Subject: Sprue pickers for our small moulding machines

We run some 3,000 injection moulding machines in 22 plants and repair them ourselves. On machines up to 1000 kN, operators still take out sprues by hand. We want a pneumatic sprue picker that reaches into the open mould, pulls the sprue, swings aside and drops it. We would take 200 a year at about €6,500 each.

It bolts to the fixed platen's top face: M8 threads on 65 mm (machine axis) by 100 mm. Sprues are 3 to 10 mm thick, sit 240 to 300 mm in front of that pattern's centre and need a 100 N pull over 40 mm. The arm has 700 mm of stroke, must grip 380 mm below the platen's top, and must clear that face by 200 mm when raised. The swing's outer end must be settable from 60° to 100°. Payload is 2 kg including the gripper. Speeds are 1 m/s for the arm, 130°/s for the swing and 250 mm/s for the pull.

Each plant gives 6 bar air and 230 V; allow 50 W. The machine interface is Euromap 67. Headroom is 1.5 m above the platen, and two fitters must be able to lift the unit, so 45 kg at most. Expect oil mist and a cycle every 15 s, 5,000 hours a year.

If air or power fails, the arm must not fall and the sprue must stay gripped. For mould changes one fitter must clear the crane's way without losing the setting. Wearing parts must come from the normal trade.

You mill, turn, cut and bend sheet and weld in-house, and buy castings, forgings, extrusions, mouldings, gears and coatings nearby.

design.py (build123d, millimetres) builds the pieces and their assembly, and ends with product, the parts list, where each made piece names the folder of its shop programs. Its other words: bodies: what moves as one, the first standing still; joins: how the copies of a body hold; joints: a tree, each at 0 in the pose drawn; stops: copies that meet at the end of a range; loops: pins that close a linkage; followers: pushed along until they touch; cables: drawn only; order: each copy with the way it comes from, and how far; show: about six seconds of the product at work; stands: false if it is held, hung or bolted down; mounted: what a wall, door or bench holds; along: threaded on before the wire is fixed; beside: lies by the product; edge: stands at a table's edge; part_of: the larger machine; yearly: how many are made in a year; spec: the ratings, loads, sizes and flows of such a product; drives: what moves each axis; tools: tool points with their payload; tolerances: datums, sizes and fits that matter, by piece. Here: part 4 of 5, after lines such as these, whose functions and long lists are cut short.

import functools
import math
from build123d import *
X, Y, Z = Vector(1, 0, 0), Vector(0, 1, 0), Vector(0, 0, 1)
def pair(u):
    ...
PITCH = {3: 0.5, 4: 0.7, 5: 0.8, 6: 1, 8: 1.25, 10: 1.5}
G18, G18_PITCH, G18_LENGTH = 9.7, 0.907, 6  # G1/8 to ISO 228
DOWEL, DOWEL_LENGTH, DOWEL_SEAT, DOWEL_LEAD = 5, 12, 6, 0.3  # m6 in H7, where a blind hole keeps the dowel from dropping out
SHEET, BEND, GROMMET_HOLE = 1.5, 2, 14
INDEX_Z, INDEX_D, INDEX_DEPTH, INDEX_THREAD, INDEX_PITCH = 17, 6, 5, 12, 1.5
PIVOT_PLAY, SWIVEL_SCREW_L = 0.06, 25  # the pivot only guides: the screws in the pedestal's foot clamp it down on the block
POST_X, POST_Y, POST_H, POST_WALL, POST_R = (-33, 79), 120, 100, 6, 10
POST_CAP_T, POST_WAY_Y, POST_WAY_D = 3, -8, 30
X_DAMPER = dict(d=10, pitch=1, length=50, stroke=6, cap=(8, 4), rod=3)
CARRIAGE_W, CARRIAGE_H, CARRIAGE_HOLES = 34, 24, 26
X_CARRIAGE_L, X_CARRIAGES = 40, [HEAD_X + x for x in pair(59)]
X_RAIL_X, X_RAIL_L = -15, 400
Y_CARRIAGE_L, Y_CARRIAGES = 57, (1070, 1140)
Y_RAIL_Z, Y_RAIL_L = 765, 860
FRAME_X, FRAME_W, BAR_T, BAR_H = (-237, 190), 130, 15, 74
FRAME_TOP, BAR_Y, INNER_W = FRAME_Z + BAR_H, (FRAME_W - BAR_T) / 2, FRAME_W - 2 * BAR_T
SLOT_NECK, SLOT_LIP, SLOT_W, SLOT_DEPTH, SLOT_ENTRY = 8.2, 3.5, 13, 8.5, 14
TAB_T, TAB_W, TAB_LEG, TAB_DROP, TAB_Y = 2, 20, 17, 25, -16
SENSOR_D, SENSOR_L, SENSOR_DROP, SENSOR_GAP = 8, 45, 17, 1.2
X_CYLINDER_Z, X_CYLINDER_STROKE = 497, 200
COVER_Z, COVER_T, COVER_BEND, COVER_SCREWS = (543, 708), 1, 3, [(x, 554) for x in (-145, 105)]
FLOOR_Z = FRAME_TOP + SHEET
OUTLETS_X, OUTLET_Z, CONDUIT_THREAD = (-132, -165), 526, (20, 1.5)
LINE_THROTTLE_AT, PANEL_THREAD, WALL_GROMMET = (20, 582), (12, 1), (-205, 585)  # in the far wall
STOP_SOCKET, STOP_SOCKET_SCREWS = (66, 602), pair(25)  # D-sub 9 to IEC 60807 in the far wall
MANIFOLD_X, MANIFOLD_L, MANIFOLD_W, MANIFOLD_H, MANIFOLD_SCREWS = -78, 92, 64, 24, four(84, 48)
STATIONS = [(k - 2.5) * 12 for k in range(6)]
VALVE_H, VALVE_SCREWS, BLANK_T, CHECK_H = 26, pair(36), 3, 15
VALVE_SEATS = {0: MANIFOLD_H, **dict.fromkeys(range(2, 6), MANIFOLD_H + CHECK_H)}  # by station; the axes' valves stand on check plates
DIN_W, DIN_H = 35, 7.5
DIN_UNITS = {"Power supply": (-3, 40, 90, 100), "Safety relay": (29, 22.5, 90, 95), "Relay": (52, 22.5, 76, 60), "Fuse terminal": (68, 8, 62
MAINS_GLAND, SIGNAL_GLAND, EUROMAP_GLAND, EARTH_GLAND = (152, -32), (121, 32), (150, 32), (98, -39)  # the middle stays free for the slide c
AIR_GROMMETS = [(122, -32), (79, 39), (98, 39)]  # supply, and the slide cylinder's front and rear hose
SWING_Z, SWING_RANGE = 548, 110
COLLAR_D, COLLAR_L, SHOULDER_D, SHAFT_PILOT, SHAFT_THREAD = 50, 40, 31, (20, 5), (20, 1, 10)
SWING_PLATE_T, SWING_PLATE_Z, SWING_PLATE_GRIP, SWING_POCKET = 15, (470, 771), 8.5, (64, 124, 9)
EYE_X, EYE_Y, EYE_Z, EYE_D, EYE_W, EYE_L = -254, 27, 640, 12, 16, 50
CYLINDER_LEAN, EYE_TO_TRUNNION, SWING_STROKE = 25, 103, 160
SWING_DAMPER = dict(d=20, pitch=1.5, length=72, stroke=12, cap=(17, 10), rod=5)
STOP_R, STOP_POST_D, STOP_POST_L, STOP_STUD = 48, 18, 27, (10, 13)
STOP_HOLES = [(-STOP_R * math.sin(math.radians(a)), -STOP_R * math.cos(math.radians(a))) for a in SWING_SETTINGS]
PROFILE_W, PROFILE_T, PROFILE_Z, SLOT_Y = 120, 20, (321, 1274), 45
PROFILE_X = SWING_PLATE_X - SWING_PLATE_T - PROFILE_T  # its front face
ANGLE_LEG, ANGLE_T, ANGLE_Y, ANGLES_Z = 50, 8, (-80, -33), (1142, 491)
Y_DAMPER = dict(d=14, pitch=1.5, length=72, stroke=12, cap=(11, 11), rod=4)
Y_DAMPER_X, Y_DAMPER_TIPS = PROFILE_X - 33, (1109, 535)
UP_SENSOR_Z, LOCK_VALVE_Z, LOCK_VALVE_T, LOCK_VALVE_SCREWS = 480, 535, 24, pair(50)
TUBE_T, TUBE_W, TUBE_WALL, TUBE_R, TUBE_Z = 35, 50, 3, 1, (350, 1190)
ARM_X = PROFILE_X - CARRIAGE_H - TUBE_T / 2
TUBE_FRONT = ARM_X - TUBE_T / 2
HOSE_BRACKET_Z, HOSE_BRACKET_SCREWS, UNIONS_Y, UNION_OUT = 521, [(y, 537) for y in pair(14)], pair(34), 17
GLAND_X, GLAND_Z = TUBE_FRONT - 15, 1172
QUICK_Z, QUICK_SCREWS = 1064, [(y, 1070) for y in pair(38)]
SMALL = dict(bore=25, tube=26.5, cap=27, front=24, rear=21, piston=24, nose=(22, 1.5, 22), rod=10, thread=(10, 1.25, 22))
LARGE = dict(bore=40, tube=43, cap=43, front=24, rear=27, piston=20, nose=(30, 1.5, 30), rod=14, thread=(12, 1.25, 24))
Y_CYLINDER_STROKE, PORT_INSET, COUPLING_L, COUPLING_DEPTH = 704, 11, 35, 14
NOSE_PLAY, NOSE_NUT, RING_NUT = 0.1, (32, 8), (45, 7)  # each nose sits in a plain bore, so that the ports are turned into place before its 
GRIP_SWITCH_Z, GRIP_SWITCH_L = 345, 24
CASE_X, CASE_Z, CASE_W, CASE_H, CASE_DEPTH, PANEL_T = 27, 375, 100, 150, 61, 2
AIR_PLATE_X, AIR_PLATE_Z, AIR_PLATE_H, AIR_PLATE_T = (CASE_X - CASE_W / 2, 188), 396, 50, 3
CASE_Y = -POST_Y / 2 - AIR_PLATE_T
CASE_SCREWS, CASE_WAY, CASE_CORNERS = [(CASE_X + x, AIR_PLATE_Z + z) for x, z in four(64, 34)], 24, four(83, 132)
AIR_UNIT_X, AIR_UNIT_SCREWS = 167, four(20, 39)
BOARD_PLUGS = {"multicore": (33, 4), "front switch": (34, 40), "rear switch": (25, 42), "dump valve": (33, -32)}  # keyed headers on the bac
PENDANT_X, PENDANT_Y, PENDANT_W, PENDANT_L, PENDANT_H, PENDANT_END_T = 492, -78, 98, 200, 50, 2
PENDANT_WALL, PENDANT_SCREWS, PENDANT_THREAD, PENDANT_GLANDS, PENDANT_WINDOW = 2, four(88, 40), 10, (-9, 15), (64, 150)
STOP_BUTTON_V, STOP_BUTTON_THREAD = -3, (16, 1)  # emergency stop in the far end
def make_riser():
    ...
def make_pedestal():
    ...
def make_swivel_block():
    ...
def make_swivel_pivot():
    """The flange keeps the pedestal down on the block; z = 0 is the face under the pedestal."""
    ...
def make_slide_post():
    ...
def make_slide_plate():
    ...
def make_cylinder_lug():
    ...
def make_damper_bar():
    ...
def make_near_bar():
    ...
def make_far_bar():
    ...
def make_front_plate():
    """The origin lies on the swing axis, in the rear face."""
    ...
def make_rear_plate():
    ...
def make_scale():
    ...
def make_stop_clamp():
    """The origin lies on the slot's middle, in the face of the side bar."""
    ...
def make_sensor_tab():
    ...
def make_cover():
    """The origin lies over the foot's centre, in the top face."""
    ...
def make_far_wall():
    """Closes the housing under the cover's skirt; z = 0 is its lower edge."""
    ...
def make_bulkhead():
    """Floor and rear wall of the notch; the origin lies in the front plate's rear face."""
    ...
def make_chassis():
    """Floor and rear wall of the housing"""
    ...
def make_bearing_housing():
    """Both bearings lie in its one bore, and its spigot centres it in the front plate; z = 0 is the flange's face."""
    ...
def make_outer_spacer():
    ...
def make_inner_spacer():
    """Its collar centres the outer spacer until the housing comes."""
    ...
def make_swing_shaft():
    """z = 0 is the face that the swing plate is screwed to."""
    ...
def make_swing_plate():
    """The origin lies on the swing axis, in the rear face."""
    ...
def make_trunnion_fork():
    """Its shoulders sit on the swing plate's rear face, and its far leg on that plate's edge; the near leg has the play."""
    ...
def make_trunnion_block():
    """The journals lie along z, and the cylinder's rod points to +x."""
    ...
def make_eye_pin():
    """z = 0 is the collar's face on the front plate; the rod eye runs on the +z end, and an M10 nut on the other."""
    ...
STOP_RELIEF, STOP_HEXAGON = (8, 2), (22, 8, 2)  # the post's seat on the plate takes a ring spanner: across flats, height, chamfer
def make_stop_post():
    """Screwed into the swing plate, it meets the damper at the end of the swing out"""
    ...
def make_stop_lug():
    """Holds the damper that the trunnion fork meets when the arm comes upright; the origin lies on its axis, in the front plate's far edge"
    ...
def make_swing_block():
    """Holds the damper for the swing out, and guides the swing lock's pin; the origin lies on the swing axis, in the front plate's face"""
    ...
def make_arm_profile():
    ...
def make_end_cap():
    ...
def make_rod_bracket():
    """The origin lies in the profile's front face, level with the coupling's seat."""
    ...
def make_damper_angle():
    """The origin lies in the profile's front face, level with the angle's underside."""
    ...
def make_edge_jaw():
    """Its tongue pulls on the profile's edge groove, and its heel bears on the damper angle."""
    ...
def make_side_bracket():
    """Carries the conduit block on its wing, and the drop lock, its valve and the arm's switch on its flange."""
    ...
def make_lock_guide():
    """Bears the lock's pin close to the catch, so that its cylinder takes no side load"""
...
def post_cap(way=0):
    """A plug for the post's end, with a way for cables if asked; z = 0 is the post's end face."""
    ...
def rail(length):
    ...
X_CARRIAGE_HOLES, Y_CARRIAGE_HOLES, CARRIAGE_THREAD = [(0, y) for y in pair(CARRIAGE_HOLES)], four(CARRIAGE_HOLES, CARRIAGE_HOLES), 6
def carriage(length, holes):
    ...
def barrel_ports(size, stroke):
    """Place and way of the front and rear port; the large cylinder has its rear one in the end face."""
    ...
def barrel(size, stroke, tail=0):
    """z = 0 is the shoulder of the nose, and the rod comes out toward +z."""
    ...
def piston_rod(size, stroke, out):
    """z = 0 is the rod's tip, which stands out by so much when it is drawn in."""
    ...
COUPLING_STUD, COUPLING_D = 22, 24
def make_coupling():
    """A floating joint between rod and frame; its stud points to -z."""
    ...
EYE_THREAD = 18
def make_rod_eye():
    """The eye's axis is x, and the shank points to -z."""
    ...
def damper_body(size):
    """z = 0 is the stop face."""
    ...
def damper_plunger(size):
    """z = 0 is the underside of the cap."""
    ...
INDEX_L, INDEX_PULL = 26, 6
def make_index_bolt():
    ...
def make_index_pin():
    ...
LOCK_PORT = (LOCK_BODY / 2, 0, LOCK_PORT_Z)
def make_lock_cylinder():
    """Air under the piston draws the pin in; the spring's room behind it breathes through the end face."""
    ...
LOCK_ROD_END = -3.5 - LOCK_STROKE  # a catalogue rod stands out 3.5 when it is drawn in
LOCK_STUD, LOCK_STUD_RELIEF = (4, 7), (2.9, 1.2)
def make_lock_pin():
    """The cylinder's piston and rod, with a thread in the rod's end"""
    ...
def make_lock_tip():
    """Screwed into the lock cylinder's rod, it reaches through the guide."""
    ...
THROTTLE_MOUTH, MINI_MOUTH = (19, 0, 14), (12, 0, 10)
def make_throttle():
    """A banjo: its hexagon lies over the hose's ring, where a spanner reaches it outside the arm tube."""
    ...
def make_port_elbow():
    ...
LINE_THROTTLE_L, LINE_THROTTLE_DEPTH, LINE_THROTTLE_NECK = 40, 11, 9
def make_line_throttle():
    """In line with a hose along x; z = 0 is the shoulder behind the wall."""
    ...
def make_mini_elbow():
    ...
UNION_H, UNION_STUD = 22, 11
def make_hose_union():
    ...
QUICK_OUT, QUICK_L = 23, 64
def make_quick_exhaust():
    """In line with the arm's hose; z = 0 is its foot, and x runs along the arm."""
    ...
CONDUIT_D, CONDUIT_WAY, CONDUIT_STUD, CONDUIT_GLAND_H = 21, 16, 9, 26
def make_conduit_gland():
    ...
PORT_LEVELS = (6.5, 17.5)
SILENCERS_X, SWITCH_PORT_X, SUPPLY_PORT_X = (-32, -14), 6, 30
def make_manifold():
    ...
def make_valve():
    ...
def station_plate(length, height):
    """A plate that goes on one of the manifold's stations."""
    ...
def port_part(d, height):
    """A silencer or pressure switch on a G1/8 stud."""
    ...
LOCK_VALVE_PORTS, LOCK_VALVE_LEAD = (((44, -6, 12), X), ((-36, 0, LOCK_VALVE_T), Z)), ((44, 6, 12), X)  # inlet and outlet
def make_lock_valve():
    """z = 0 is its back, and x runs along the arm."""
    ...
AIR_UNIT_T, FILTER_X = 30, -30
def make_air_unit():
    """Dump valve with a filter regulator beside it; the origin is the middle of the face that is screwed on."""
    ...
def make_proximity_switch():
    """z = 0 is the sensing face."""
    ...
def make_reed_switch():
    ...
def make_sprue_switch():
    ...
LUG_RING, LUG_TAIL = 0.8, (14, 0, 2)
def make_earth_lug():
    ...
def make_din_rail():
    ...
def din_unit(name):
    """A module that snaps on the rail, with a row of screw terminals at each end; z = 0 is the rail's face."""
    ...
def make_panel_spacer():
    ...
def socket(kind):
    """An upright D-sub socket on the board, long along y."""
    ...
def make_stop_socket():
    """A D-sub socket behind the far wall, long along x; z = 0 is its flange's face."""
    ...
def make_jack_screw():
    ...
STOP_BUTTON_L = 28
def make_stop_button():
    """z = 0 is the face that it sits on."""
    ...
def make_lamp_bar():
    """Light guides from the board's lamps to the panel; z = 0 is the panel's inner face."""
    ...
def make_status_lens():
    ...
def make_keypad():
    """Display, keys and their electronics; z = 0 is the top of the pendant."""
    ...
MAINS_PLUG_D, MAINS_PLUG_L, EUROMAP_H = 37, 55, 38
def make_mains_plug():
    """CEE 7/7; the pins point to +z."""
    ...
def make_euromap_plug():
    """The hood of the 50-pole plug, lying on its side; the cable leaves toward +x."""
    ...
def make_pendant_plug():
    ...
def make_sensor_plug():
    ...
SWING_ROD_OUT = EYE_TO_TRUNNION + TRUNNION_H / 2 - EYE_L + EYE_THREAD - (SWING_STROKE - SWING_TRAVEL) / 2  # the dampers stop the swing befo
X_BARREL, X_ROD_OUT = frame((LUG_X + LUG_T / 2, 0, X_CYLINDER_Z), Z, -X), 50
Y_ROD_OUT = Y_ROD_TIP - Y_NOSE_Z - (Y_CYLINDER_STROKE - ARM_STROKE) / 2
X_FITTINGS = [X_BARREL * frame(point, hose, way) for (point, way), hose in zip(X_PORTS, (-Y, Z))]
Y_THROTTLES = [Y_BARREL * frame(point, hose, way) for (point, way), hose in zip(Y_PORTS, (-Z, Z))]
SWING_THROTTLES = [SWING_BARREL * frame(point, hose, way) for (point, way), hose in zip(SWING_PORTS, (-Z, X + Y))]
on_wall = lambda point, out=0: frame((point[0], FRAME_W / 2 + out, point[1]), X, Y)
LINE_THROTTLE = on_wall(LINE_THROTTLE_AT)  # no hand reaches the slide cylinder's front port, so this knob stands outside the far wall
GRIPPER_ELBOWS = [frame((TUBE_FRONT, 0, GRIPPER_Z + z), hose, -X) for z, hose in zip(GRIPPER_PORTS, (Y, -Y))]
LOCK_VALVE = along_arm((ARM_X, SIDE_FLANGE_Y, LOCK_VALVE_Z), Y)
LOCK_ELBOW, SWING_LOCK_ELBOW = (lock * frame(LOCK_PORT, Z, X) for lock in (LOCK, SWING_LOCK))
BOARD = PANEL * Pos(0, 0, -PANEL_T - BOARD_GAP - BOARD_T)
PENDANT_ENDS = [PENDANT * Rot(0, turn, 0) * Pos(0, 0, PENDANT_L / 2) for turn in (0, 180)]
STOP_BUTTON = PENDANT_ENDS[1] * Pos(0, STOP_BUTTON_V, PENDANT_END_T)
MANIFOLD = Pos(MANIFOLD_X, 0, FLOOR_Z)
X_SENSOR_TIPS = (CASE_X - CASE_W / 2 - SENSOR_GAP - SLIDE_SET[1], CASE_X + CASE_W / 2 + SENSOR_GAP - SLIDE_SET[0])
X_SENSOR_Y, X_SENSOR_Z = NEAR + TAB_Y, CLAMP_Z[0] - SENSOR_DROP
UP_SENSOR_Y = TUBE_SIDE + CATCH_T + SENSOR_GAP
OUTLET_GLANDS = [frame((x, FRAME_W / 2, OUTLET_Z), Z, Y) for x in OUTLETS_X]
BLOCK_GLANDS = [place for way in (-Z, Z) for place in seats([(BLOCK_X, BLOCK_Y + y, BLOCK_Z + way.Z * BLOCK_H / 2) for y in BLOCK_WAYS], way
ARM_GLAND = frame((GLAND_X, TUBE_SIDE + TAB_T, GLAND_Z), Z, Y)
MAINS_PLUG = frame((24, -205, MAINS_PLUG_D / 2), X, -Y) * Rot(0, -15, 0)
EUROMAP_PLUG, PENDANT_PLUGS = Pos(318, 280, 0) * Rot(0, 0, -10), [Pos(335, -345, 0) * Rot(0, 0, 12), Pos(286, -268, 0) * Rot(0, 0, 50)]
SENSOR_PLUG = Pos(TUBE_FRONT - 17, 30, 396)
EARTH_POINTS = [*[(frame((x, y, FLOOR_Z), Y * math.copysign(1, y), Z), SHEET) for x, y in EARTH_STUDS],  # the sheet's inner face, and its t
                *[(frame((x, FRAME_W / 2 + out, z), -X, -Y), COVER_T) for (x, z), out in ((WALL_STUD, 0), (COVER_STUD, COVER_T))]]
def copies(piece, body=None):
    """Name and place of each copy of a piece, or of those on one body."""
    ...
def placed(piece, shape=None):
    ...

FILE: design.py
STANDARD = {
    **dict.fromkeys(["Riser dowel", "Pivot dowel", "Post dowel", "Head dowel", "Lug dowel", "Frame dowel", "Shaft dowel", "Stop lug dowel", "Swing block dowel"], f"ISO2338 {DOWEL}x{DOWEL_LENGTH}"),
    "Damper bar dowel": "ISO2338 4x12", "Pointer": "ISO2338 3x10", "Angle pin": "ISO2338 8x12", "Fork dowel": f"ISO2338 {DOWEL}x16",
    "Riser screw": "ISO4762 M8x25", "Pivot screw": "ISO4762 M8x30", "Post screw": "ISO4762 M8x20", "Swivel screw": f"ISO4762 M8x{SWIVEL_SCREW_L}",
    **dict.fromkeys(["Lug screw", "Clamp screw", "Housing screw", "Fork screw", "Profile screw", "Angle screw"], "ISO4762 M6x16"),
    "Side screw": "ISO4762 M6x12", "Head screw": "ISO4762 M6x12", "Sunk frame screw": "ISO4762 M6x20", "Shaft screw": "ISO4762 M6x20", "Frame screw": "ISO4762 M6x25",
    "Bracket screw": "ISO4762 M6x30", "Swing block screw": "ISO4762 M6x30", "Bracket bolt": "ISO4762 M6x35", "Damper bar screw": "ISO4762 M5x20",
    "Arm carriage screw": "ISO4762 M4x8", "Case screw": "ISO4762 M4x10", "Slide carriage screw": "ISO4762 M4x12", "Rail screw": "ISO4762 M4x16", "Stop lug screw": "ISO4762 M6x25",
    "Manifold screw": "ISO4762 M4x30", "Lock valve screw": "ISO4762 M4x30", "Block screw": "ISO4762 M4x35", "Lock screw": "ISO4762 M4x45",
    "Tab screw": "ISO4762 M3x8", "Blanking screw": "ISO4762 M3x8", "Jaw fork screw": "ISO4762 M3x35", "Valve screw": "ISO4762 M3x30", "Stack screw": "ISO4762 M3x45",
    "Board screw": "ISO7380 M3x6", "Hose bracket screw": "ISO7380 M3x6", "Quick exhaust screw": "ISO7380 M3x6", "Sprue switch screw": "ISO7380 M3x10",
    **dict.fromkeys(["Air unit screw", "Panel screw", "Saddle screw"], "ISO7380 M3x8"),
    **dict.fromkeys(["Pendant screw", "Bulkhead screw", "Chassis screw", "Cover screw"], "ISO7380 M4x10"),
    "DIN screw": "ISO7380 M4x6", "Skirt screw": "ISO7380 M4x6", "Arm head screw": "ISO7380 M5x10", "Gripper screw": "ISO7380 M5x10", "Conduit plate screw": "ISO7380 M5x12",
    "Striker screw": "ISO10642 M4x14", "Catch screw": "ISO10642 M4x14", "Cap screw": "ISO10642 M5x20", "Nut plate screw": "ISO10642 M3x8",
    "Bow nut": "ISO4035 M6", "Earth nut": "ISO4032 M4", "Bracket nut": "ISO4032 M6", "Line throttle nut": "ISO4035 M12x1", "Switch nut": "ISO4035 M8x1", "Union nut": "ISO4035 M8x1",
    "Slide damper nut": "ISO4035 M10x1", "Rod nut": "ISO4035 M10x1.25", "Rod eye nut": "ISO4035 M12x1.25", "Arm damper nut": "ISO4035 M14x1.5", "Eye nut": "ISO7040 M10",
    "Upright damper nut": "ISO4035 M14x1.5", "Swing damper nut": "ISO4035 M20x1.5",
    "Earth washer": "ISO7089 M4", "Eye washer": "ISO7089 M10", "Eye clip": "DIN6799 9",
    "Clinch nut": "CLINCH M4", "Wall nut": "CLINCH M4", "Case stud": "STUD M3x10", "Earth stud": "STUD M4x12", "Board standoff": "STANDOFF M3x8",
    "Pendant gland": "GLAND M12", "Earth gland": "GLAND M12", "Cable gland": "GLAND M16", "Case foot": "FOOT 12x4", "Piston magnet": "MAGNET 12x6",
    "Piston seal": "ORING 21x2", "Flange seal": "ORING 23x2", "Rod seal": "ORING 10x1.5",
}


if __name__ == "__main__":
    assembly = Compound(children=[
        *placed("Riser", make_riser()),  # Riser
        *placed("Riser dowel"),  # Riser dowel
        *placed("Swivel block", make_swivel_block()),  # Swivel block
        *placed("Riser screw"),  # Riser screw
        *placed("Index bolt", make_index_bolt()),  # Index bolt
        *placed("Index pin", make_index_pin()),  # Index pin
        *placed("Swivel screw"),  # Swivel screw
        *placed("Pendant case", make_pendant_case()),  # Pendant case
        *placed("Pendant front", make_pendant_front()),  # Pendant front
        *placed("Pendant back", make_pendant_back()),  # Pendant back
        *placed("Pendant screw"),  # Pendant screw
        *placed("Pendant gland"),  # Pendant gland
        *placed("Gland nut M12", thin_nut(12, 17)),  # Gland nut M12
        *placed("Keypad", make_keypad()),  # Keypad
        *placed("Stop button", make_stop_button()),  # Stop button
        *placed("Button nut", thin_nut(STOP_BUTTON_THREAD[0], 19)),  # Button nut
        *placed("Pendant plug", make_pendant_plug()),  # Pendant plug
        *placed("Mains plug", make_mains_plug()),  # Mains plug
        *placed("Euromap plug", make_euromap_plug()),  # Euromap plug
        *placed("Pedestal", make_pedestal()),  # Pedestal
        *placed("Swivel pivot", make_swivel_pivot()),  # Swivel pivot
        *placed("Pivot dowel"),  # Pivot dowel
        *placed("Swivel stop pin", hard_pin("Swivel stop pin")),  # Swivel stop pin
        *placed("Pivot screw"),  # Pivot screw
        *placed("Slide post", make_slide_post()),  # Slide post
        *placed("Post dowel"),  # Post dowel
        *placed("Post screw"),  # Post screw
        *placed("Post cap", post_cap()),  # Post cap
        *placed("Cable cap", post_cap(POST_WAY_D)),  # Cable cap
        *placed("Slide plate", make_slide_plate()),  # Slide plate
        *placed("Head dowel"),  # Head dowel
        *placed("Head screw"),  # Head screw
        *placed("Cylinder lug", make_cylinder_lug()),  # Cylinder lug
        *placed("Lug dowel"),  # Lug dowel
        *placed("Lug screw"),  # Lug screw
        *placed("Damper bar", make_damper_bar()),  # Damper bar
        *placed("Damper bar dowel"),  # Damper bar dowel
        *placed("Damper bar screw"),  # Damper bar screw
        *placed("Slide damper", damper_body(X_DAMPER)),  # Slide damper
        *placed("Slide damper nut"),  # Slide damper nut
        *placed("Slide plunger", damper_plunger(X_DAMPER)),  # Slide plunger
        *placed("Slide carriage", carriage(X_CARRIAGE_L, X_CARRIAGE_HOLES)),  # Slide carriage
        *placed("Slide carriage screw"),  # Slide carriage screw
        *placed("Slide cylinder", barrel(SMALL, X_CYLINDER_STROKE)),  # Slide cylinder
        *placed("Nose nut", thin_nut(SMALL["nose"][0], *NOSE_NUT)),  # Nose nut
        *placed("Port elbow", make_port_elbow()),  # Port elbow
        *placed("Throttle", make_throttle()),  # Throttle
        *placed("Air plate", make_air_plate()),  # Air plate
        *placed("Air unit", make_air_unit()),  # Air unit
        *placed("Air unit screw"),  # Air unit screw
        *placed("Control case", make_control_case()),  # Control case
        *placed("Case stud"),  # Case stud
        *placed("Case screw"),  # Case screw
        *placed("Case grommet", grommet(CASE_WAY, SHEET + AIR_PLATE_T + POST_WALL, 19)),  # Case grommet
        *placed("Case foot"),  # Case foot
        *placed("Bow", make_bow()),  # Bow
        *placed("Bow nut"),  # Bow nut
        *placed("Panel spacer", make_panel_spacer()),  # Panel spacer
        *placed("Control panel", make_control_panel()),  # Control panel
        *placed("Panel screw"),  # Panel screw
        *placed("Board standoff"),  # Board standoff
        *placed("Lamp bar", make_lamp_bar()),  # Lamp bar
        *placed("Status lens", make_status_lens()),  # Status lens
        *placed("Control board", make_control_board()),  # Control board
        *placed("Board screw"),  # Board screw
        *placed("Service socket", socket("service")),  # Service socket
        *placed("Field socket", socket("field")),  # Field socket
        *placed("Near bar", make_near_bar()),  # Near bar
        *placed("Far bar", make_far_bar()),  # Far bar
        *placed("Front plate", make_front_plate()),  # Front plate
        *placed("Rear plate", make_rear_plate()),  # Rear plate
        *placed("Frame dowel"),  # Frame dowel
        *placed("Frame screw"),  # Frame screw
        *placed("Sunk frame screw"),  # Sunk frame screw
        *placed("Slide rail", rail(X_RAIL_L)),  # Slide rail
        *placed("Rail screw"),  # Rail screw
        *placed("Scale", make_scale()),  # Scale
        *placed("Slot nut", make_slot_nut()),  # Slot nut
        *placed("Stop clamp", make_stop_clamp()),  # Stop clamp
        *placed("Clamp screw"),  # Clamp screw
        *placed("Pointer"),  # Pointer
        *placed("Sensor tab", make_sensor_tab()),  # Sensor tab
        *placed("Tab screw"),  # Tab screw
        *placed("Proximity switch", make_proximity_switch()),  # Proximity switch
        *placed("Switch nut"),  # Switch nut
        *placed("Slide rod", piston_rod(SMALL, X_CYLINDER_STROKE, X_ROD_OUT)),  # Slide rod
        *placed("Coupling", make_coupling()),  # Coupling
        *placed("Rod nut"),  # Rod nut
        *placed("Bearing housing", make_bearing_housing()),  # Bearing housing
        *placed("Housing screw"),  # Housing screw
        *placed("Bearing outer ring", make_bearing_outer()),  # Bearing outer ring
        *placed("Outer spacer", make_outer_spacer()),  # Outer spacer
        *placed("Bearing shim", make_bearing_shim()),  # Bearing shim
        *placed("Eye pin", make_eye_pin()),  # Eye pin
        *placed("Eye washer"),  # Eye washer
        *placed("Eye nut"),  # Eye nut
        *placed("Eye clip"),  # Eye clip
        *placed("Stop lug", make_stop_lug()),  # Stop lug
        *placed("Stop lug dowel"),  # Stop lug dowel
        *placed("Stop lug screw"),  # Stop lug screw
        *placed("Upright damper", damper_body(Y_DAMPER)),  # Upright damper
        *placed("Upright plunger", damper_plunger(Y_DAMPER)),  # Upright plunger
        *placed("Upright damper nut"),  # Upright damper nut
        *placed("Swing block", make_swing_block()),  # Swing block
        *placed("Swing block dowel"),  # Swing block dowel
        *placed("Swing block screw"),  # Swing block screw
        *placed("Swing damper", damper_body(SWING_DAMPER)),  # Swing damper
        *placed("Swing plunger", damper_plunger(SWING_DAMPER)),  # Swing plunger
        *placed("Swing damper nut"),  # Swing damper nut
        *placed("Conduit gland", make_conduit_gland()),  # Conduit gland
        *placed("Line throttle", make_line_throttle()),  # Line throttle
        *placed("Line throttle nut"),  # Line throttle nut
        *placed("Stop socket", make_stop_socket()),  # Stop socket
        *placed("Jack screw", make_jack_screw()),  # Jack screw
        *placed("Wall grommet", grommet(GROMMET_HOLE, COVER_T, 9)),  # Wall grommet
        *placed("Bulkhead", make_bulkhead()),  # Bulkhead
        *placed("Bulkhead screw"),  # Bulkhead screw
        *placed("Chassis", make_chassis()),  # Chassis
        *placed("Chassis screw"),  # Chassis screw
        *placed("Clinch nut"),  # Clinch nut
        *placed("Earth stud"),  # Earth stud
        *placed("Earth lug", make_earth_lug()),  # Earth lug
        *placed("Earth washer"),  # Earth washer
        *placed("Earth nut"),  # Earth nut
        *placed("Cable gland"),  # Cable gland
        *placed("Gland nut M16", thin_nut(16, 22)),  # Gland nut M16
        *placed("Euromap gland", standard("GLAND M20")),  # Euromap gland
        *placed("Gland nut M20", thin_nut(20, 26)),  # Gland nut M20
        *placed("Earth gland"),  # Earth gland
        *placed("Air grommet", grommet(GROMMET_HOLE, SHEET, 9)),  # Air grommet
        *placed("Manifold", make_manifold()),  # Manifold
        *placed("Manifold screw"),  # Manifold screw
        *placed("Valve", make_valve()),  # Valve
        *placed("Spring valve", make_valve()),  # Spring valve
        *placed("Check plate", station_plate(60, CHECK_H)),  # Check plate
        *placed("Stack screw"),  # Stack screw
        *placed("Valve screw"),  # Valve screw
        *placed("Supply plate", station_plate(48, BLANK_T)),  # Supply plate
        *placed("Blanking screw"),  # Blanking screw
        *placed("Silencer", port_part(13, 20)),  # Silencer
        *placed("Pressure switch", port_part(17, 28)),  # Pressure switch
        *placed("DIN rail", make_din_rail()),  # DIN rail
        *placed("DIN screw"),  # DIN screw
        *placed("Power supply", din_unit("Power supply")),  # Power supply
        *placed("Safety relay", din_unit("Safety relay")),  # Safety relay
        *placed("Relay", din_unit("Relay")),  # Relay
        *placed("Fuse terminal", din_unit("Fuse terminal")),  # Fuse terminal
        *placed("Terminal block", din_unit("Terminal block")),  # Terminal block
        *placed("Far wall", make_far_wall()),  # Far wall
        *placed("Wall nut"),  # Wall nut
        *placed("Skirt screw"),  # Skirt screw
        *placed("Cover", make_cover()),  # Cover
        *placed("Cover screw"),  # Cover screw
        *placed("Swing shaft", make_swing_shaft()),  # Swing shaft
        *placed("Bearing inner ring", make_bearing_inner()),  # Bearing inner ring
        *placed("Inner spacer", make_inner_spacer()),  # Inner spacer
        *placed("Shaft nut", slotted_nut(SHAFT_THREAD[0], *SHAFT_NUT)),  # Shaft nut
        *placed("Swing plate", make_swing_plate()),  # Swing plate
        *placed("Shaft dowel"),  # Shaft dowel
        *placed("Shaft screw"),  # Shaft screw
        *placed("Trunnion fork", make_trunnion_fork()),  # Trunnion fork
        *placed("Fork screw"),  # Fork screw
        *placed("Fork dowel"),  # Fork dowel
        *placed("Trunnion bush", make_bush()),  # Trunnion bush
        *placed("Stop post", make_stop_post()),  # Stop post
        *placed("Arm profile", make_arm_profile()),  # Arm profile
        *placed("Profile nut", make_slot_nut(ball=True)),  # Profile nut
        *placed("Profile screw"),  # Profile screw
        *placed("End cap", make_end_cap()),  # End cap
        *placed("Cap screw"),  # Cap screw
        *placed("Arm rail", rail(Y_RAIL_L)),  # Arm rail
        *placed("Rod bracket", make_rod_bracket()),  # Rod bracket
        *placed("Bracket bolt"),  # Bracket bolt
        *placed("Bracket nut"),  # Bracket nut
        *placed("Bracket screw"),  # Bracket screw
        *placed("Arm rod", piston_rod(SMALL, Y_CYLINDER_STROKE, Y_ROD_OUT)),  # Arm rod
        *placed("Damper angle", make_damper_angle()),  # Damper angle
        *placed("Edge jaw", make_edge_jaw()),  # Edge jaw
        *placed("Angle screw"),  # Angle screw
        *placed("Angle pin"),  # Angle pin
        *placed("Arm damper nut"),  # Arm damper nut
        *placed("Arm damper", damper_body(Y_DAMPER)),  # Arm damper
        *placed("Arm plunger", damper_plunger(Y_DAMPER)),  # Arm plunger
        *placed("Side bracket", make_side_bracket()),  # Side bracket
        *placed("Side nut", make_slot_nut(ball=True)),  # Side nut
        *placed("Side screw"),  # Side screw
        *placed("Conduit block", make_conduit_block()),  # Conduit block
        *placed("Block screw"),  # Block screw
        *placed("Lock guide", make_lock_guide()),  # Lock guide
        *placed("Lock cylinder", make_lock_cylinder()),  # Lock cylinder
        *placed("Lock pin", make_lock_pin()),  # Lock pin
        *placed("Lock tip", make_lock_tip()),  # Lock tip
        *placed("Lock screw"),  # Lock screw
        *placed("Mini elbow", make_mini_elbow()),  # Mini elbow
        *placed("Lock valve", make_lock_valve()),  # Lock valve
        *placed("Lock valve screw"),  # Lock valve screw
        *placed("Trunnion block", make_trunnion_block()),  # Trunnion block
        *placed("Ring nut", slotted_nut(LARGE["nose"][0], *RING_NUT)),  # Ring nut
        *placed("Swing cylinder", barrel(LARGE, SWING_STROKE)),  # Swing cylinder
        *placed("Reed switch", make_reed_switch()),  # Reed switch
        *placed("Swing rod", piston_rod(LARGE, SWING_STROKE, SWING_ROD_OUT)),  # Swing rod
        *placed("Rod eye", make_rod_eye()),  # Rod eye
        *placed("Rod eye nut"),  # Rod eye nut
        *placed("Arm tube", make_arm_tube()),  # Arm tube
        *placed("Arm carriage", carriage(Y_CARRIAGE_L, Y_CARRIAGE_HOLES)),  # Arm carriage
        *placed("Arm carriage screw"),  # Arm carriage screw
        *placed("Arm head", make_arm_head()),  # Arm head
        *placed("Arm head screw"),  # Arm head screw
        *placed("Conduit plate", make_conduit_plate()),  # Conduit plate
        *placed("Conduit plate screw"),  # Conduit plate screw
        *placed("Arm cylinder", barrel(SMALL, Y_CYLINDER_STROKE, tail=20)),  # Arm cylinder
        *placed("Barrel saddle", make_barrel_saddle()),  # Barrel saddle
        *placed("Saddle screw"),  # Saddle screw
        *placed("Striker", make_striker()),  # Striker
        *placed("Striker screw"),  # Striker screw
        *placed("Lock catch", make_lock_catch()),  # Lock catch
        *placed("Catch screw"),  # Catch screw
        *placed("Nut plate", make_nut_plate()),  # Nut plate
        *placed("Nut plate screw"),  # Nut plate screw
        *placed("Hose bracket", make_hose_bracket()),  # Hose bracket
        *placed("Hose bracket screw"),  # Hose bracket screw
        *placed("Hose grommet", grommet(GROMMET_HOLE, TAB_T, 9)),  # Hose grommet
        *placed("Hose union", make_hose_union()),  # Hose union
        *placed("Union nut"),  # Union nut
        *placed("Quick exhaust", make_quick_exhaust()),  # Quick exhaust
        *placed("Quick exhaust screw"),  # Quick exhaust screw
        *placed("Gripper body", make_gripper_body()),  # Gripper body
        *placed("Gripper screw"),  # Gripper screw
        *placed("Sprue switch", make_sprue_switch()),  # Sprue switch
        *placed("Sprue switch screw"),  # Sprue switch screw
        *placed("Sensor plug", make_sensor_plug()),  # Sensor plug
        *placed("Sealing flange", make_sealing_flange()),  # Sealing flange
        *placed("Flange seal"),  # Flange seal
        *placed("Rod seal"),  # Rod seal
        *placed("Jaw fork", make_jaw_fork()),  # Jaw fork
        *placed("Jaw fork screw"),  # Jaw fork screw
        *placed("Jaw shell", make_jaw_shell()),  # Jaw shell
        *placed("Jaw pivot", hard_pin("Jaw pivot")),  # Jaw pivot
        *placed("Gripper piston", make_gripper_piston()),  # Gripper piston
        *placed("Piston seal"),  # Piston seal
        *placed("Piston magnet"),  # Piston magnet
        *placed("Jaw", make_jaw()),  # Jaw
        *placed("Drive pin", hard_pin("Drive pin")),  # Drive pin
    ])


# Rails: 230 V, 0.3 A, from the mains plug: the live core through the fuse terminal, and the neutral straight, to the power supply.
#   The earth core has its own stud on the chassis; wires from a second stud bond the power supply, the cover, the far wall and the machine.
#   24 V, 2.5 A, from the power supply to the safety relay and the terminal block; the multicore takes it on to the control board, which makes its own 5 V, 0.04 A.
#   Safe 24 V, 0.5 A, from the safety relay's two contacts in series to the terminal block: the plus of every coil, and by the multicore of their flyback diodes and lamps.
#   Air, 6 bar, from the black hose through the air unit to the manifold, and from its supply plate to the lock valve.
# Outputs, each 24 V and under 0.1 A, from the board's drivers by the multicore and the terminal block: two pilots each for slide, swing and arm, one for the gripper,
#   one for both locks' valves, and the Euromap relays for mould free and ejector. The air unit's dump valve has its own lead.
# Inputs: slide front and rear (own leads to the board); by the terminal block swing in and out, arm up, sprue present, air pressure, the safety relay's state,
#   and from the Euromap module mould open, ejector forward, automatic and the read-back of its relays.
# Stop: three two-channel circuits open the safety relay: the machine's emergency stop and its guard (by the Euromap cable), and the pendant's stop button (by the stop socket).
#   The button's other two contacts stop the machine. With the coils dead, the dump valve vents the supply, the axes' valves centre, and the check plates shut the air
#   into both ends of each cylinder, so that slide, swing and arm stand where they are and the jaws keep their sprue. Springs push both locks' pins out:
#   they hold the raised arm and the upright swing once that air has leaked away. A start needs 5.5 bar, and drives arm and swing home before it draws the pins.
# Mould free: two force-guided relays in series. The arm-up switch or the swing-out switch, each through its own diode, works one without the controller,
#   so that the mould may move while the arm reaches out beside the machine. The controller works the other; a contact that sticks is read back and stops the cycle.
# One of the pendant's two plugs goes to the controller's 9-pole socket, and the other to the stop socket.

def mouth(place, point, way, inward=0):
    """Where a hose or lead leaves a part, and the way it leaves."""
    out = (place * Pos(*way)).position - place.position
    return (place * Pos(*point)).position - out * inward, out


def into(end):
    return end[0], -end[1]


def aimed(point):
    """A point with its direction, which may be None."""
    return point if isinstance(point, tuple) and len(point) == 2 else (point, None)


def cable(d, finish, *legs):
    """Each leg is a body and its points; a point without a direction takes it from its neighbours."""
    stops = [(leg[0], *aimed(p)) for leg in legs for p in leg[1:]]
    points = [Vector(stop[1]) for stop in stops]
    heading = lambda k: sum(((points[b] - points[a]).normalized() for a, b in ((k - 1, k), (k, k + 1)) if a >= 0 and b < len(points)), Vector())
    return {"d": d, "finish": finish, "through": [[body, list(points[k]), list((heading(k) if way is None else Vector(way)).normalized())] for k, (body, _, way) in enumerate(stops)]}


def coil(centre, radii, heights, turns, start):
    """A cable laid in loops on the floor, anticlockwise from the start angle."""
    count = round(turns * 6)
    at = lambda k, angle, swell: (centre[0] + swell * radii[0] * math.cos(angle), centre[1] + swell * radii[1] * math.sin(angle), heights[0] + (heights[1] - heights[0]) * k / count)
    return [at(k, math.radians(start + 60 * k), 0.93 + 0.07 * math.cos(0.65 * k)) for k in range(count + 1)]


def shifted(points, by):
    return [(Vector(point) + by, way) for point, way in map(aimed, points)]


def back(points):
    return [into(p) for p in points[::-1]]


def terminal(name, end, k=0):
    """A screw terminal of a module on the rail, at its near (-1) or far (1) end."""
    x, width, length, height = DIN_UNITS[name]
    return Vector(x + k * 5.5, end * (length - 13) / 2, FLOOR_Z + DIN_H + 0.65 * height), Z


def jumper(a, b):
    """A wire from one terminal up, along the row and down into another."""
    top, y = max(a[0].Z, b[0].Z) + 14, math.copysign(41, a[0].Y)
    along = X * math.copysign(1, b[0].X - a[0].X)
    return [a, (Vector((a[0].X + b[0].X) / 2, y, top), along), into(b)]


def port(station, level):
    return mouth(MANIFOLD, (STATIONS[station], MANIFOLD_W / 2, PORT_LEVELS[level]), Y, 4)


def earth(k):
    return into(mouth(EARTH_POINTS[k][0], LUG_TAIL, X, 2))


def from_pendant(u, *inside):
    """From a place in the pendant out through a gland."""
    return [*inside, *[mouth(PENDANT_ENDS[0], (u, -3, w), Z) for w in (-10, 26)]]


def through_floor(place):
    return [((*place, FRAME_TOP - 34), Z), ((*place, FLOOR_Z + 8), Z)]


HOSE, LEAD_FINISH, CONDUIT, CREAM_CABLE, GREY_CABLE = "#141416 plastic", "black rubber", "#19191b plastic", "#c9c3a8 plastic", "#8c8f8c plastic"
BROWN, BLUE, GREEN_YELLOW, RED, ORANGE = "#6b4226 plastic", "#2a56b8 plastic", "#7fb52a plastic", "#c0281e plastic", "#d9822b plastic"
GLAND_MOUTH, MAINS_END = (0, 0, CONDUIT_GLAND_H), (*MAINS_GLAND, FLOOR_Z + 20)
# The two loops are long enough to follow the whole swing over the top of the profile.
OUTER_LOOP = [mouth(OUTLET_GLANDS[0], GLAND_MOUTH, Z, 6), (-142, 195, 505), (-234, 265, 411)], [(-339, 165, 440), into(mouth(BLOCK_GLANDS[1], GLAND_MOUTH, Z, 6))]
INNER_LOOP = [mouth(OUTLET_GLANDS[1], GLAND_MOUTH, Z, 6), (-175, 219, 519), (-247, 241, 451)], [(-318, 139, 442), into(mouth(BLOCK_GLANDS[0], GLAND_MOUTH, Z, 6))]
ARCH = [mouth(BLOCK_GLANDS[3], GLAND_MOUTH, Z, 6), (-300, 118, 810), (-232, 112, 915), (-174, 110, 1070), (-208, 114, 1180), (-305, 145, 1228)], [into(mouth(ARM_GLAND, GLAND_MOUTH, Z, 6))]
THROTTLE = lambda place: into(mouth(place, THROTTLE_MOUTH, X, 3))
MINI = lambda place: into(mouth(place, MINI_MOUTH, X, 3))


def to_outlet(k, across):
    """Out through a gland in the far bar."""
    x = OUTLETS_X[k] + across
    return [((x, FRAME_W / 2 - CONDUIT_STUD, OUTLET_Z), Y), ((x, FRAME_W / 2 + 4, OUTLET_Z), Y)]


def off_the_floor(x):
    """In a wide bow over the chassis's front edge, and down beside the bearing housing"""
    return [(x + 4, 42, 604), ((x - 10, 33, SWING_Z), (2, 0, -5))]


def to_arm(start, across, *rest):
    """Legs from the housing through the outer loop and the arch to the front of the arm tube."""
    by = X * across
    return (("slide", *start, *to_outlet(0, across), *shifted(OUTER_LOOP[0], by)), ("swing", *shifted(OUTER_LOOP[1] + ARCH[0], by)),
            ("arm", *shifted(ARCH[1], by), ((GLAND_X + across, TUBE_W / 2 - 8, GLAND_Z), -Y), ((GLAND_X + across, -4, GLAND_Z + 5), -Y), *rest))


def to_swing(start, across, *rest):
    """Legs from the housing through the inner loop and out of the top of the conduit block."""
    by = X * across
    return ("slide", *start, *to_outlet(1, across), *shifted(INNER_LOOP[0], by)), ("swing", *shifted(INNER_LOOP[1] + [mouth(BLOCK_GLANDS[2], GLAND_MOUTH, Z, -4)], by), *rest)


def from_port(station, level, x):
    return [port(station, level), (MANIFOLD_X + STATIONS[station] - 18, 57, 590 + 8 * level), *off_the_floor(x)]


def from_terminals(k, x):
    return [terminal("Terminal block", 1, k), ((58, 52, 620), -X), ((0, 54, 612), -X), (-70, 54, 604), *off_the_floor(x)]


def to_board(k, plug, *bend):
    """In through the cap of the post, and through the back of the control case."""
    aside, z = (6.5 * math.cos(1.2 * k), AIR_PLATE_Z + 6.5 * math.sin(1.2 * k)) if k else (-2, AIR_PLATE_Z - 1)
    return [*[((x, POST_WAY_Y - aside, z), -X) for x in (POST_X[1] + 8, POST_X[1] - 8)], *(bend or [((CASE_X + aside, y, z), -Y) for y in (8 - POST_Y / 2, CASE_Y - 3)]),
            into(mouth(BOARD, (*BOARD_PLUGS[plug], 0), -Z, -8))]


def arched(start, end, height):
    """Up from a terminal to a height, and in a half circle over to a gland's place."""
    a, b = Vector(start.X, start.Y, height), Vector(*end, height)
    return [(start, Z), (a, Z), ((a + b) / 2 + Z * (b - a).length / 2, b - a), (b, -Z)]


UNION = lambda y: [((TUBE_FRONT - UNION_OUT, y, HOSE_BRACKET_Z + z), -Z) for z in (TAB_T + UNION_H + 3, -UNION_STUD - 2)]
OVER_THE_TOP = [(-322, 82, 900), (-300, 78, 1110), (-238, 40, 1176), (-170, -25, 1088)]
# The Euromap cable and the multicore bend on three times their size or more; the multicore swings wide in the post to reach its plug
SLACK_WAY = (7, -10, 0)
MULTICORE_BEND = [((44, 0, 395), -X), ((15, -24, 391), (-2, -10, 1)), ((25, -59, 395), (5, -11, -2)), ((51, -83, 387), (3, -3, -1))]

CABLES = [
    cable(CONDUIT_D, CONDUIT, ("slide", *OUTER_LOOP[0]), ("swing", *OUTER_LOOP[1])),
    cable(CONDUIT_D, CONDUIT, ("slide", *INNER_LOOP[0]), ("swing", *INNER_LOOP[1])),
    cable(CONDUIT_D, CONDUIT, ("swing", *ARCH[0]), ("arm", *ARCH[1])),

    # air
    cable(8, HOSE, ("pedestal", (385, -45, 200), (275, -45, 166), (190, -45, 205), ((AIR_UNIT_X - 5, -45, AIR_PLATE_Z - 60), Z), ((AIR_UNIT_X - 5, -45, AIR_PLATE_Z - 20), Z))),
    cable(8, HOSE, ("pedestal", ((AIR_UNIT_X - 5, -45, AIR_PLATE_Z + 20), Z), ((150, -17, 447), (-1, 2, 0)), ((139, 16, 400), -Z)),
          ("slide", ((118, -14, 352), (-5, -4, 0)), (89, -38, 400), (116, -32, 490), *through_floor(AIR_GROMMETS[0]),
          ((98, -47, 600), (-5, -3, 0)), ((48, -56, FLOOR_Z + MANIFOLD_H / 2), -X), ((-20, -56, FLOOR_Z + MANIFOLD_H / 2), -X), into(mouth(MANIFOLD, (SUPPLY_PORT_X, -MANIFOLD_W / 2, MANIFOLD_H / 2), -Y, 4)))),
    # Between the side bars, each of the slide's hoses rolls in a loop that follows the whole travel.
    cable(6, HOSE, ("slide", port(5, 1), *[mouth(LINE_THROTTLE, (x, 0, -LINE_THROTTLE_DEPTH), X) for x in pair(LINE_THROTTLE_L)], ((59, 49, 586), (5, -3, 0)), ((*AIR_GROMMETS[1], FLOOR_Z), -Z),
          ((59, 29, 541), (-2, -1, 0)), (-30, -32, 548), ((-95, -37, 546), -X), ((-122, -37, 519), -Z)), ("pedestal", ((-95, -37, 492), X), (-15, -37, 496), (16, -38, 514), THROTTLE(X_FITTINGS[0]))),
    cable(6, HOSE, ("slide", port(5, 0), ((-20, 56, 570), X), ((45, 56, 571), X), ((79, 47, 584), (5, -2, 0)), ((*AIR_GROMMETS[2], FLOOR_Z), -Z), ((76, 39, 540), -X), ((55, 20, 533), (0, -3, -1))),
          ("pedestal", ((76, 0, 526), X), THROTTLE(X_FITTINGS[1]))),
    cable(6, HOSE, *to_swing(from_port(4, 0, OUTLETS_X[1]), -3, *OVER_THE_TOP), ("swing cylinder", THROTTLE(SWING_THROTTLES[1]))),

    cable(6, HOSE, *to_swing(from_port(4, 1, OUTLETS_X[1]), 3, (-305, 88, 790), (-255, 50, 850)), ("swing cylinder", THROTTLE(SWING_THROTTLES[0]))),
    cable(6, HOSE, *to_arm(from_port(3, 0, OUTLETS_X[0]), 3, (-384, -28, 1166), ((-384, -47, 1135), -Z), ((-383, -25, 1112), Y), THROTTLE(Y_THROTTLES[0]))),
    cable(6, HOSE, *to_arm(from_port(3, 1, OUTLETS_X[0]), -3, (-396, -25, 1160), (-396, -11, 1124), ((TUBE_FRONT - QUICK_OUT, 0, QUICK_Z + QUICK_L / 2 + 4), -Z), ((TUBE_FRONT - QUICK_OUT, 0, QUICK_Z - QUICK_L / 2 - 4), -Z),
          (-391, 8, 900), (-386, 6, 700), ((TUBE_FRONT - UNION_OUT, 0, HOSE_BRACKET_Z), -Z), THROTTLE(Y_THROTTLES[1]))),
    cable(4, HOSE, *to_arm(from_port(2, 0, OUTLETS_X[0]), 0, (-394, -22, 1164), (-404, -18, 1080), (-398, 6, 960), (-414, 30, 885), (-392, 14, 840), (-392, 10, 650), *UNION(UNIONS_Y[1]), (-386, 19, 400), (-383, 29, 335), MINI(GRIPPER_ELBOWS[0]))),
    cable(4, HOSE, *to_arm(from_port(2, 1, OUTLETS_X[0]), 0, (-390, -20, 1164), (-386, -17, 1090), (-385, 0, 940), (-382, 10, 780), (-388, -10, 620), *UNION(UNIONS_Y[0]), (-386, -20, 420), (-383, -29, 354), MINI(GRIPPER_ELBOWS[1]))),
    cable(4, HOSE, *to_swing(from_port(1, 0, OUTLETS_X[1]), 0, (-345, 88, 705), (-360, 74, 670), into(mouth(LOCK_VALVE, *LOCK_VALVE_PORTS[0], 3)))),
    cable(4, HOSE, ("swing", mouth(LOCK_VALVE, *LOCK_VALVE_PORTS[1], 3), ((ARM_X, 121, 463), -Z), MINI(LOCK_ELBOW))),
    cable(4, HOSE, ("slide", port(0, 0), (-130, 54, 574), (-180, 44, 582), mouth(on_wall(WALL_GROMMET), (0, 0, 0), Z), (-232, 102, 580), MINI(SWING_LOCK_ELBOW))),

    # mains, machine interface and pendant
    cable(7, CREAM_CABLE, ("base", mouth(MAINS_PLUG, (0, 0, -MAINS_PLUG_L), -Z), *coil((158, -72), (104, 165), (4, 30), 4, 150)[::-1][1:], (78, -20, 70)),
          ("pedestal", (84, -25, 190), (82, -58, 300), ((102, -28, 369), X + Y), ((119, -5, 335), -Z)), ("slide", ((148, -11, 302), X), ((176, -12, 335), Z), *through_floor(MAINS_GLAND), (MAINS_END, Z))),
    cable(11, GREY_CABLE, ("base", mouth(EUROMAP_PLUG, (62, -8, EUROMAP_H / 2), X), *coil((292, 95), (96, 140), (6, 52), 5, 120)[::-1][2:-2], (150, 70, 70)),
          ("pedestal", (98, 140, 190), ((84, 162, 336), Z), ((105, 132, 372), SLACK_WAY), ((126, 102, 336), -Z)),
          ("slide", ((147, 72, 300), SLACK_WAY), ((168, 42, 336), Z), *through_floor(EUROMAP_GLAND), ((*EUROMAP_GLAND, 615), Z), ((101, 32, 664), -X), into(terminal("Relay", 1)))),
    cable(6, GREY_CABLE, ("base", *from_pendant(PENDANT_GLANDS[1], mouth(PENDANT_ENDS[0], (PENDANT_GLANDS[1], PENDANT_H / 2 - 13, -50), Z - Y)), *coil((406, -268), (92, 58), (26, 4), 2, 300)[::-1],
          into(mouth(PENDANT_PLUGS[0], (44, 0, 7.5), X)))),
    cable(6, GREY_CABLE, ("base", *from_pendant(PENDANT_GLANDS[0], mouth(STOP_BUTTON, (0, 0, -STOP_BUTTON_L), -Z, 2)), *coil((402, -258), (82, 56), (14, 40), 2.5, 120)[::-1][:-6],
          (420, -190, 14), (360, -190, 10), into(mouth(PENDANT_PLUGS[1], (44, 0, 7.5), X)))),
    cable(4, LEAD_FINISH, ("base", mouth(EUROMAP_PLUG, (-41, 10, EUROMAP_H / 2), -X), (226, 250, 40), (196, 160, 100)), ("pedestal", (164, 60, 210)),
          ("slide", (150, 20, 340), (112, -34, 470), *through_floor(EARTH_GLAND), (134, 0, 610), (172, 46, 590), earth(1))),  # bonds the chassis to the machine
    cable(9, CREAM_CABLE, ("slide", *arched(terminal("Terminal block", -1, 1)[0], SIGNAL_GLAND, 622), *back(through_floor(SIGNAL_GLAND)), ((173, 12, 335), -Z), ((144, 7, 306), (-6, -1, 0))),
          ("pedestal", ((115, 0, 335), (0, -1, 5)), ((115, -6, 367), (0, -1, 9)), *to_board(0, "multicore", *MULTICORE_BEND))),

    # switches and solenoids
    cable(3, LEAD_FINISH, ("slide", ((X_SENSOR_TIPS[0] - SENSOR_L, X_SENSOR_Y, X_SENSOR_Z), -X), (-108, -78, 380), (-85, -72, 290)), ("pedestal", (-30, -68, 226), (40, -68, 216), (70, -56, 280), (106, -26, 350), *to_board(1, "front switch"))),
    cable(3, LEAD_FINISH, ("slide", ((X_SENSOR_TIPS[1] + SENSOR_L, X_SENSOR_Y, X_SENSOR_Z), X), (152, -66, 440), (140, -12, 420), (146, 0, 320)), ("pedestal", (122, -10, 280), (106, -12, 340), *to_board(-1, "rear switch"))),
    cable(3, LEAD_FINISH, ("pedestal", ((AIR_UNIT_X, -POST_Y / 2 + AIR_UNIT_T, AIR_PLATE_Z + 10), Y), (140, -4, 410), *to_board(2, "dump valve"))),
    cable(3, LEAD_FINISH, *to_arm(from_terminals(-2, OUTLETS_X[0]), 0, (-395, -18, 1166), (-406, -10, 1134), (-406, 14, 1100), (-396, 14, 900), (-388, 16, 720), (-404, 28, 520), mouth(SENSOR_PLUG, (0, 0, 14), -Z), mouth(SENSOR_PLUG, (0, 0, 0), -Z))),
    cable(3, LEAD_FINISH, ("arm", mouth(SENSOR_PLUG, (0, 0, 0), -Z), mouth(SENSOR_PLUG, (0, 0, -14), -Z),
          (-365, 34, 345), (-330, 30, 300), (-292, 24, 255), (-312, 8, 238), (-330, 0, 280), ((ARM_X + TUBE_T / 2 + 2.5, 0, GRIP_SWITCH_Z - GRIP_SWITCH_L), Z))),
    cable(3, LEAD_FINISH, *to_swing(from_terminals(-1, OUTLETS_X[1]), 0, *shifted(OVER_THE_TOP, Vector(4, 0, -6))), ("swing cylinder", (-232, -80, 990), into(mouth(copies("Reed switch")["Reed switch-2"], (26, 0, -12), -Z)))),
    cable(3, LEAD_FINISH, *to_swing(from_terminals(0, OUTLETS_X[1]), 0, (-300, 84, 800), (-268, 30, 856)), ("swing cylinder", into(mouth(copies("Reed switch")["Reed switch-1"], (26, 0, -12), -Z)))),
    cable(3, LEAD_FINISH, *to_swing(from_terminals(1, OUTLETS_X[1]), 0, (-352, 96, 700), (-366, 100, 620), (-364, 96, 500), ((ARM_X, UP_SENSOR_Y + SENSOR_L, UP_SENSOR_Z), -Y))),
    cable(3, LEAD_FINISH, *to_swing(from_terminals(2, OUTLETS_X[1]), 0, (-340, 86, 700), (-349, 74, 660), into(mouth(LOCK_VALVE, *LOCK_VALVE_LEAD)))),
    *[cable(3, LEAD_FINISH, ("slide", mouth(MANIFOLD, (STATIONS[k], -41, seat + VALVE_H + 12), Z), ((-24, -53, 676 - 4 * k), X), ((62, -53, 676 - 4 * k), X), into(terminal("Terminal block", -1, k - 2.5))))
      for k, seat in VALVE_SEATS.items()],
    cable(6, GREY_CABLE, ("slide", mouth(on_wall(STOP_SOCKET), (0, 0, -10), -Z, 2), (60, 48, 640), (44, 42, 662), into(terminal("Safety relay", 1, 1)))),
    cable(3, LEAD_FINISH, ("slide", mouth(MANIFOLD, (SWITCH_PORT_X, -MANIFOLD_W / 2 - 24, MANIFOLD_H / 2 + 8), Z), ((-30, -57, 628), X), ((75, -55, 628), X), into(terminal("Terminal block", -1, 2)))),

    # the mains cable's cores and the earth wires
    cable(2.5, BROWN, ("slide", (MAINS_END, Z), (128, -14, 632), (88, 16, 640), into(terminal("Fuse terminal", 1)))),
    cable(2.5, BLUE, ("slide", (MAINS_END, Z), (130, -36, 650), (75, -38, 678), (26, -39, 672), into(terminal("Power supply", -1, 0.5)))),
    cable(2.5, GREEN_YELLOW, ("slide", (MAINS_END, Z), (160, -42, 604), (174, -50, 584), earth(0))),
    cable(2.5, GREEN_YELLOW, ("slide", into(earth(1)), (174, 48, 590), (150, 0, 660), (75, -36, 686), (20, -39, 680), into(terminal("Power supply", -1, -0.5)))),
    cable(2.5, GREEN_YELLOW, ("slide", into(earth(1)), (168, 52, 572), (136, 56, 584), earth(2))),
    cable(2.5, GREEN_YELLOW, ("slide", into(earth(1)), (176, 52, 610), (130, 20, 650), (70, 30, 690), (100, 58, 684), earth(3))),  # long enough to lay the cover aside

    # wires on the rail, in a loom beside the modules: mains at the power supply's near end, 24 V at its far end
    *[cable(2.5, finish, ("slide", *jumper(a, b))) for finish, a, b in (
        (BROWN, terminal("Fuse terminal", -1), terminal("Power supply", -1, 1.5)),
        (RED, terminal("Power supply", 1, 2.5), terminal("Safety relay", 1, -1)),
        (BLUE, terminal("Power supply", 1, -0.5), terminal("Safety relay", 1)),
        (RED, terminal("Power supply", 1, 1.5), terminal("Terminal block", 1, 0.5)),
        (RED, terminal("Safety relay", -1, 1), terminal("Terminal block", -1, -1.5)),
        (BLUE, terminal("Power supply", 1, -1.5), terminal("Terminal block", 1, -2)),
        (ORANGE, terminal("Relay", -1, -0.5), terminal("Safety relay", -1)),
        (ORANGE, terminal("Relay", -1, 0.5), terminal("Terminal block", -1)))],
]

def made(material, finish, **more):
    return dict(material=material, finish=finish, **more)


def bought(name, finish, material, grams, *threads, **more):
    return dict(bought=name, finish=finish, material=material, grams=grams, threads=list(threads), **more)


def male(d, pitch, length, start=0):
    return {"male": True, "d": d, "pitch": pitch, "from": [0, 0, start], "to": [0, 0, start - length]}


def female(d, pitch, length, point=(0, 0, 0), way=-Z):
    """A tapped hole in the face whose outward normal is way."""
    return {"male": False, "d": d, "pitch": pitch, "from": list(point), "to": list(Vector(point) - way * length)}


def barrel_threads(size, stroke):
    d, pitch, length = size["nose"]
    return [male(d, pitch, length, length), *[female(G18, G18_PITCH, G18_LENGTH + 1.5, point, way) for point, way in barrel_ports(size, stroke)]]


ALU, STEEL, SHEET_STEEL, EXTRUDED, SHEET_ALU = "aluminium 6061-T6", "mild steel S235", "steel DC01", "aluminium 6063-T6", "aluminium 5052-H32"
CREAM, BLACK, WHITE, GREY, BRIGHT, ZINC = "#dcd8c0 paint", "#1c1c1e paint", "#e8e8ea paint", "#a3a7ab paint", "aluminium", "zinc steel"
DARK, BLACKENED, BLACK_PLASTIC, STAINLESS = "#26262a paint", "blackened steel", "black plastic", "stainless steel 304"
G18_STUD = male(G18, G18_PITCH, G18_LENGTH)
SLIDE_CYLINDER, ARM_CYLINDER = "pneumatic cylinder ISO 6432, bore 25, stroke 200, double acting", "pneumatic cylinder ISO 6432, bore 25, stroke 704, double acting"
SWING_CYLINDER, LOCK_CYLINDER = "round pneumatic cylinder, bore 40, rod 14, stroke 160, double acting, cushioned, magnetic piston, long rod", "compact pneumatic cylinder, bore 16, stroke 10, spring extended, rod with M4 female thread"
SLIDE_GUIDE, ARM_GUIDE = "ball rail guide size 15, rail 400, short carriages", "ball rail guide size 15, rail 860, standard carriages"
SLIDE_DAMPER, ARM_DAMPER = "hydraulic shock absorber M10 x 1, stroke 6, 4 J", "hydraulic shock absorber M14 x 1.5, stroke 12, 20 J"
INDEX_BOLT = "spring-loaded index bolt M12 x 1.5, pin 6"
OUT_DAMPER = "hydraulic shock absorber M20 x 1.5, stroke 12, 40 J"
SLOT_NUT, BALL_NUT = (bought(f"round slot nut M6 for slot 8{ball}", ZINC, STEEL, 4, female(6, 1, SLOT_DEPTH - 1, (0, 0, -0.5), Z)) for ball in ("", ", with sprung ball"))

MADE = {
    "Riser": made("cast iron", CREAM), "Pedestal": made("cast iron", CREAM), "Swivel block": made(STEEL, BLACKENED), "Swivel pivot": made("steel C45", BLACKENED),
    "Slide post": made(STEEL, BLACK), "Slide plate": made(ALU, DARK), "Cylinder lug": made(ALU, DARK), "Damper bar": made(ALU, DARK),
    "Near bar": made(ALU, BRIGHT), "Far bar": made(ALU, BRIGHT), "Front plate": made(ALU, BRIGHT), "Rear plate": made(ALU, BRIGHT), "Scale": made(SHEET_ALU, BRIGHT),
    "Stop clamp": made(ALU, DARK), "Sensor tab": made(SHEET_STEEL, BLACK), "Cover": made(SHEET_STEEL, CREAM), "Far wall": made(SHEET_STEEL, CREAM),
    "Bulkhead": made(SHEET_STEEL, CREAM), "Chassis": made(SHEET_STEEL, CREAM),
    "Bearing housing": made(ALU, BRIGHT), "Outer spacer": made(ALU, BRIGHT), "Inner spacer": made(STEEL, BLACKENED), "Swing shaft": made("steel C45", ZINC),
    "Swing plate": made(ALU, CREAM, threads=[female(STOP_STUD[0], PITCH[STOP_STUD[0]], SWING_PLATE_T, (0, y, z), X) for y, z in STOP_HOLES]),
    "Trunnion fork": made(ALU, DARK), "Trunnion block": made("steel C45", BLACKENED), "Eye pin": made("alloy steel 42CrMo4", BLACKENED),
    "Stop post": made("alloy steel 42CrMo4", ZINC, threads=[male(STOP_STUD[0], PITCH[STOP_STUD[0]], STOP_STUD[1] - STOP_RELIEF[1], -STOP_RELIEF[1])]), "Stop lug": made(ALU, DARK),
    "Arm profile": made(EXTRUDED, BRIGHT), "End cap": made("acetal (POM)", BLACK_PLASTIC), "Rod bracket": made(ALU, DARK),
    "Damper angle": made(ALU, BRIGHT, threads=[female(Y_DAMPER["d"], Y_DAMPER["pitch"], ANGLE_T, (Y_DAMPER_X - PROFILE_X, -SLOT_Y, 0))]), "Edge jaw": made("steel C45", ZINC),
    "Side bracket": made(STEEL, CREAM), "Conduit block": made(ALU, WHITE),
    "Arm tube": made(EXTRUDED, BRIGHT), "Arm head": made(ALU, BRIGHT), "Barrel saddle": made(ALU, BRIGHT), "Striker": made(ALU, BRIGHT), "Lock catch": made(STEEL, ZINC),
    "Nut plate": made(STEEL, ZINC),
    "Hose bracket": made(SHEET_STEEL, ZINC), "Conduit plate": made(SHEET_STEEL, BLACK),
    "Gripper body": made(ALU, DARK), "Gripper piston": made("stainless steel 420", STAINLESS), "Sealing flange": made("brass C360", "brass"), "Jaw fork": made(ALU, BRIGHT),
    "Jaw shell": made("acetal (POM)", BLACK_PLASTIC), "Jaw": made("alloy steel 42CrMo4", BLACKENED),
    "Air plate": made(SHEET_STEEL, WHITE), "Control case": made(SHEET_ALU, BLACK), "Control panel": made(SHEET_ALU, DARK), "Control board": made("FR4", "green plastic"), "Bow": made("structural steel S355", BLACKENED),
    "Pendant case": made(EXTRUDED, GREY), "Pendant front": made(SHEET_ALU, GREY), "Pendant back": made(SHEET_ALU, GREY),
    "Lock guide": made(ALU, BRIGHT), "Swing block": made(ALU, BRIGHT),
    "Lock tip": made("alloy steel 42CrMo4", BLACKENED, threads=[male(LOCK_STUD[0], PITCH[LOCK_STUD[0]], LOCK_STUD[1] - LOCK_STUD_RELIEF[1], LOCK_ROD_END + LOCK_STUD[1])]),
}

BOUGHT = {
    "Index bolt": bought(INDEX_BOLT, BLACKENED, STEEL, 16, male(INDEX_THREAD, INDEX_PITCH, INDEX_L)), "Index pin": bought(INDEX_BOLT, BLACKENED, STEEL, 14),
    **{name: bought(f"hardened and ground dowel pin ISO 8734, {d} x {length}", "steel", "bearing steel 100Cr6", round(0.0062 * d * d * length, 1)) for name, (d, length) in HARD_PINS.items()},
    "Slide rail": bought(SLIDE_GUIDE, "steel", "bearing steel 100Cr6", 500),
    "Slide carriage": bought(SLIDE_GUIDE, BLACKENED, "bearing steel 100Cr6", 90, *[female(4, 0.7, CARRIAGE_THREAD, (x, y, CARRIAGE_H), Z) for x, y in X_CARRIAGE_HOLES]),
    "Arm rail": bought(ARM_GUIDE, "steel", "bearing steel 100Cr6", 1075),
    "Arm carriage": bought(ARM_GUIDE, BLACKENED, "bearing steel 100Cr6", 150, *[female(4, 0.7, CARRIAGE_THREAD, (x, y, CARRIAGE_H), Z) for x, y in Y_CARRIAGE_HOLES]),
    "Slide cylinder": bought(SLIDE_CYLINDER, STAINLESS, STAINLESS, 260, *barrel_threads(SMALL, X_CYLINDER_STROKE)), "Slide rod": bought(SLIDE_CYLINDER, "chrome", STAINLESS, 200, male(*SMALL["thread"])),
    "Arm cylinder": bought(ARM_CYLINDER, STAINLESS, STAINLESS, 500, *barrel_threads(SMALL, Y_CYLINDER_STROKE)), "Arm rod": bought(ARM_CYLINDER, "chrome", STAINLESS, 513, male(*SMALL["thread"])),
    "Swing cylinder": bought(SWING_CYLINDER, "#c9c4ba paint", STAINLESS, 540, *barrel_threads(LARGE, SWING_STROKE)), "Swing rod": bought(SWING_CYLINDER, "chrome", STAINLESS, 390, male(*LARGE["thread"])),
    "Lock cylinder": bought(LOCK_CYLINDER, BRIGHT, ALU, 60, female(5, 0.8, 5, LOCK_PORT, X)), "Lock pin": bought(LOCK_CYLINDER, "chrome", STAINLESS, 15, female(LOCK_STUD[0], PITCH[LOCK_STUD[0]], LOCK_STUD[1] + 1, (0, 0, LOCK_ROD_END))),
    "Coupling": bought("floating rod coupling M10 x 1.25", BLACKENED, STEEL, 95, male(10, 1.25, COUPLING_STUD), female(10, 1.25, COUPLING_DEPTH + 2, (0, 0, COUPLING_L), Z)),
    "Rod eye": bought("spherical rod end M12 x 1.25, bore 12, ISO 8139", "brass", STEEL, 110, female(12, 1.25, EYE_THREAD + 3, (0, 0, -EYE_L))),
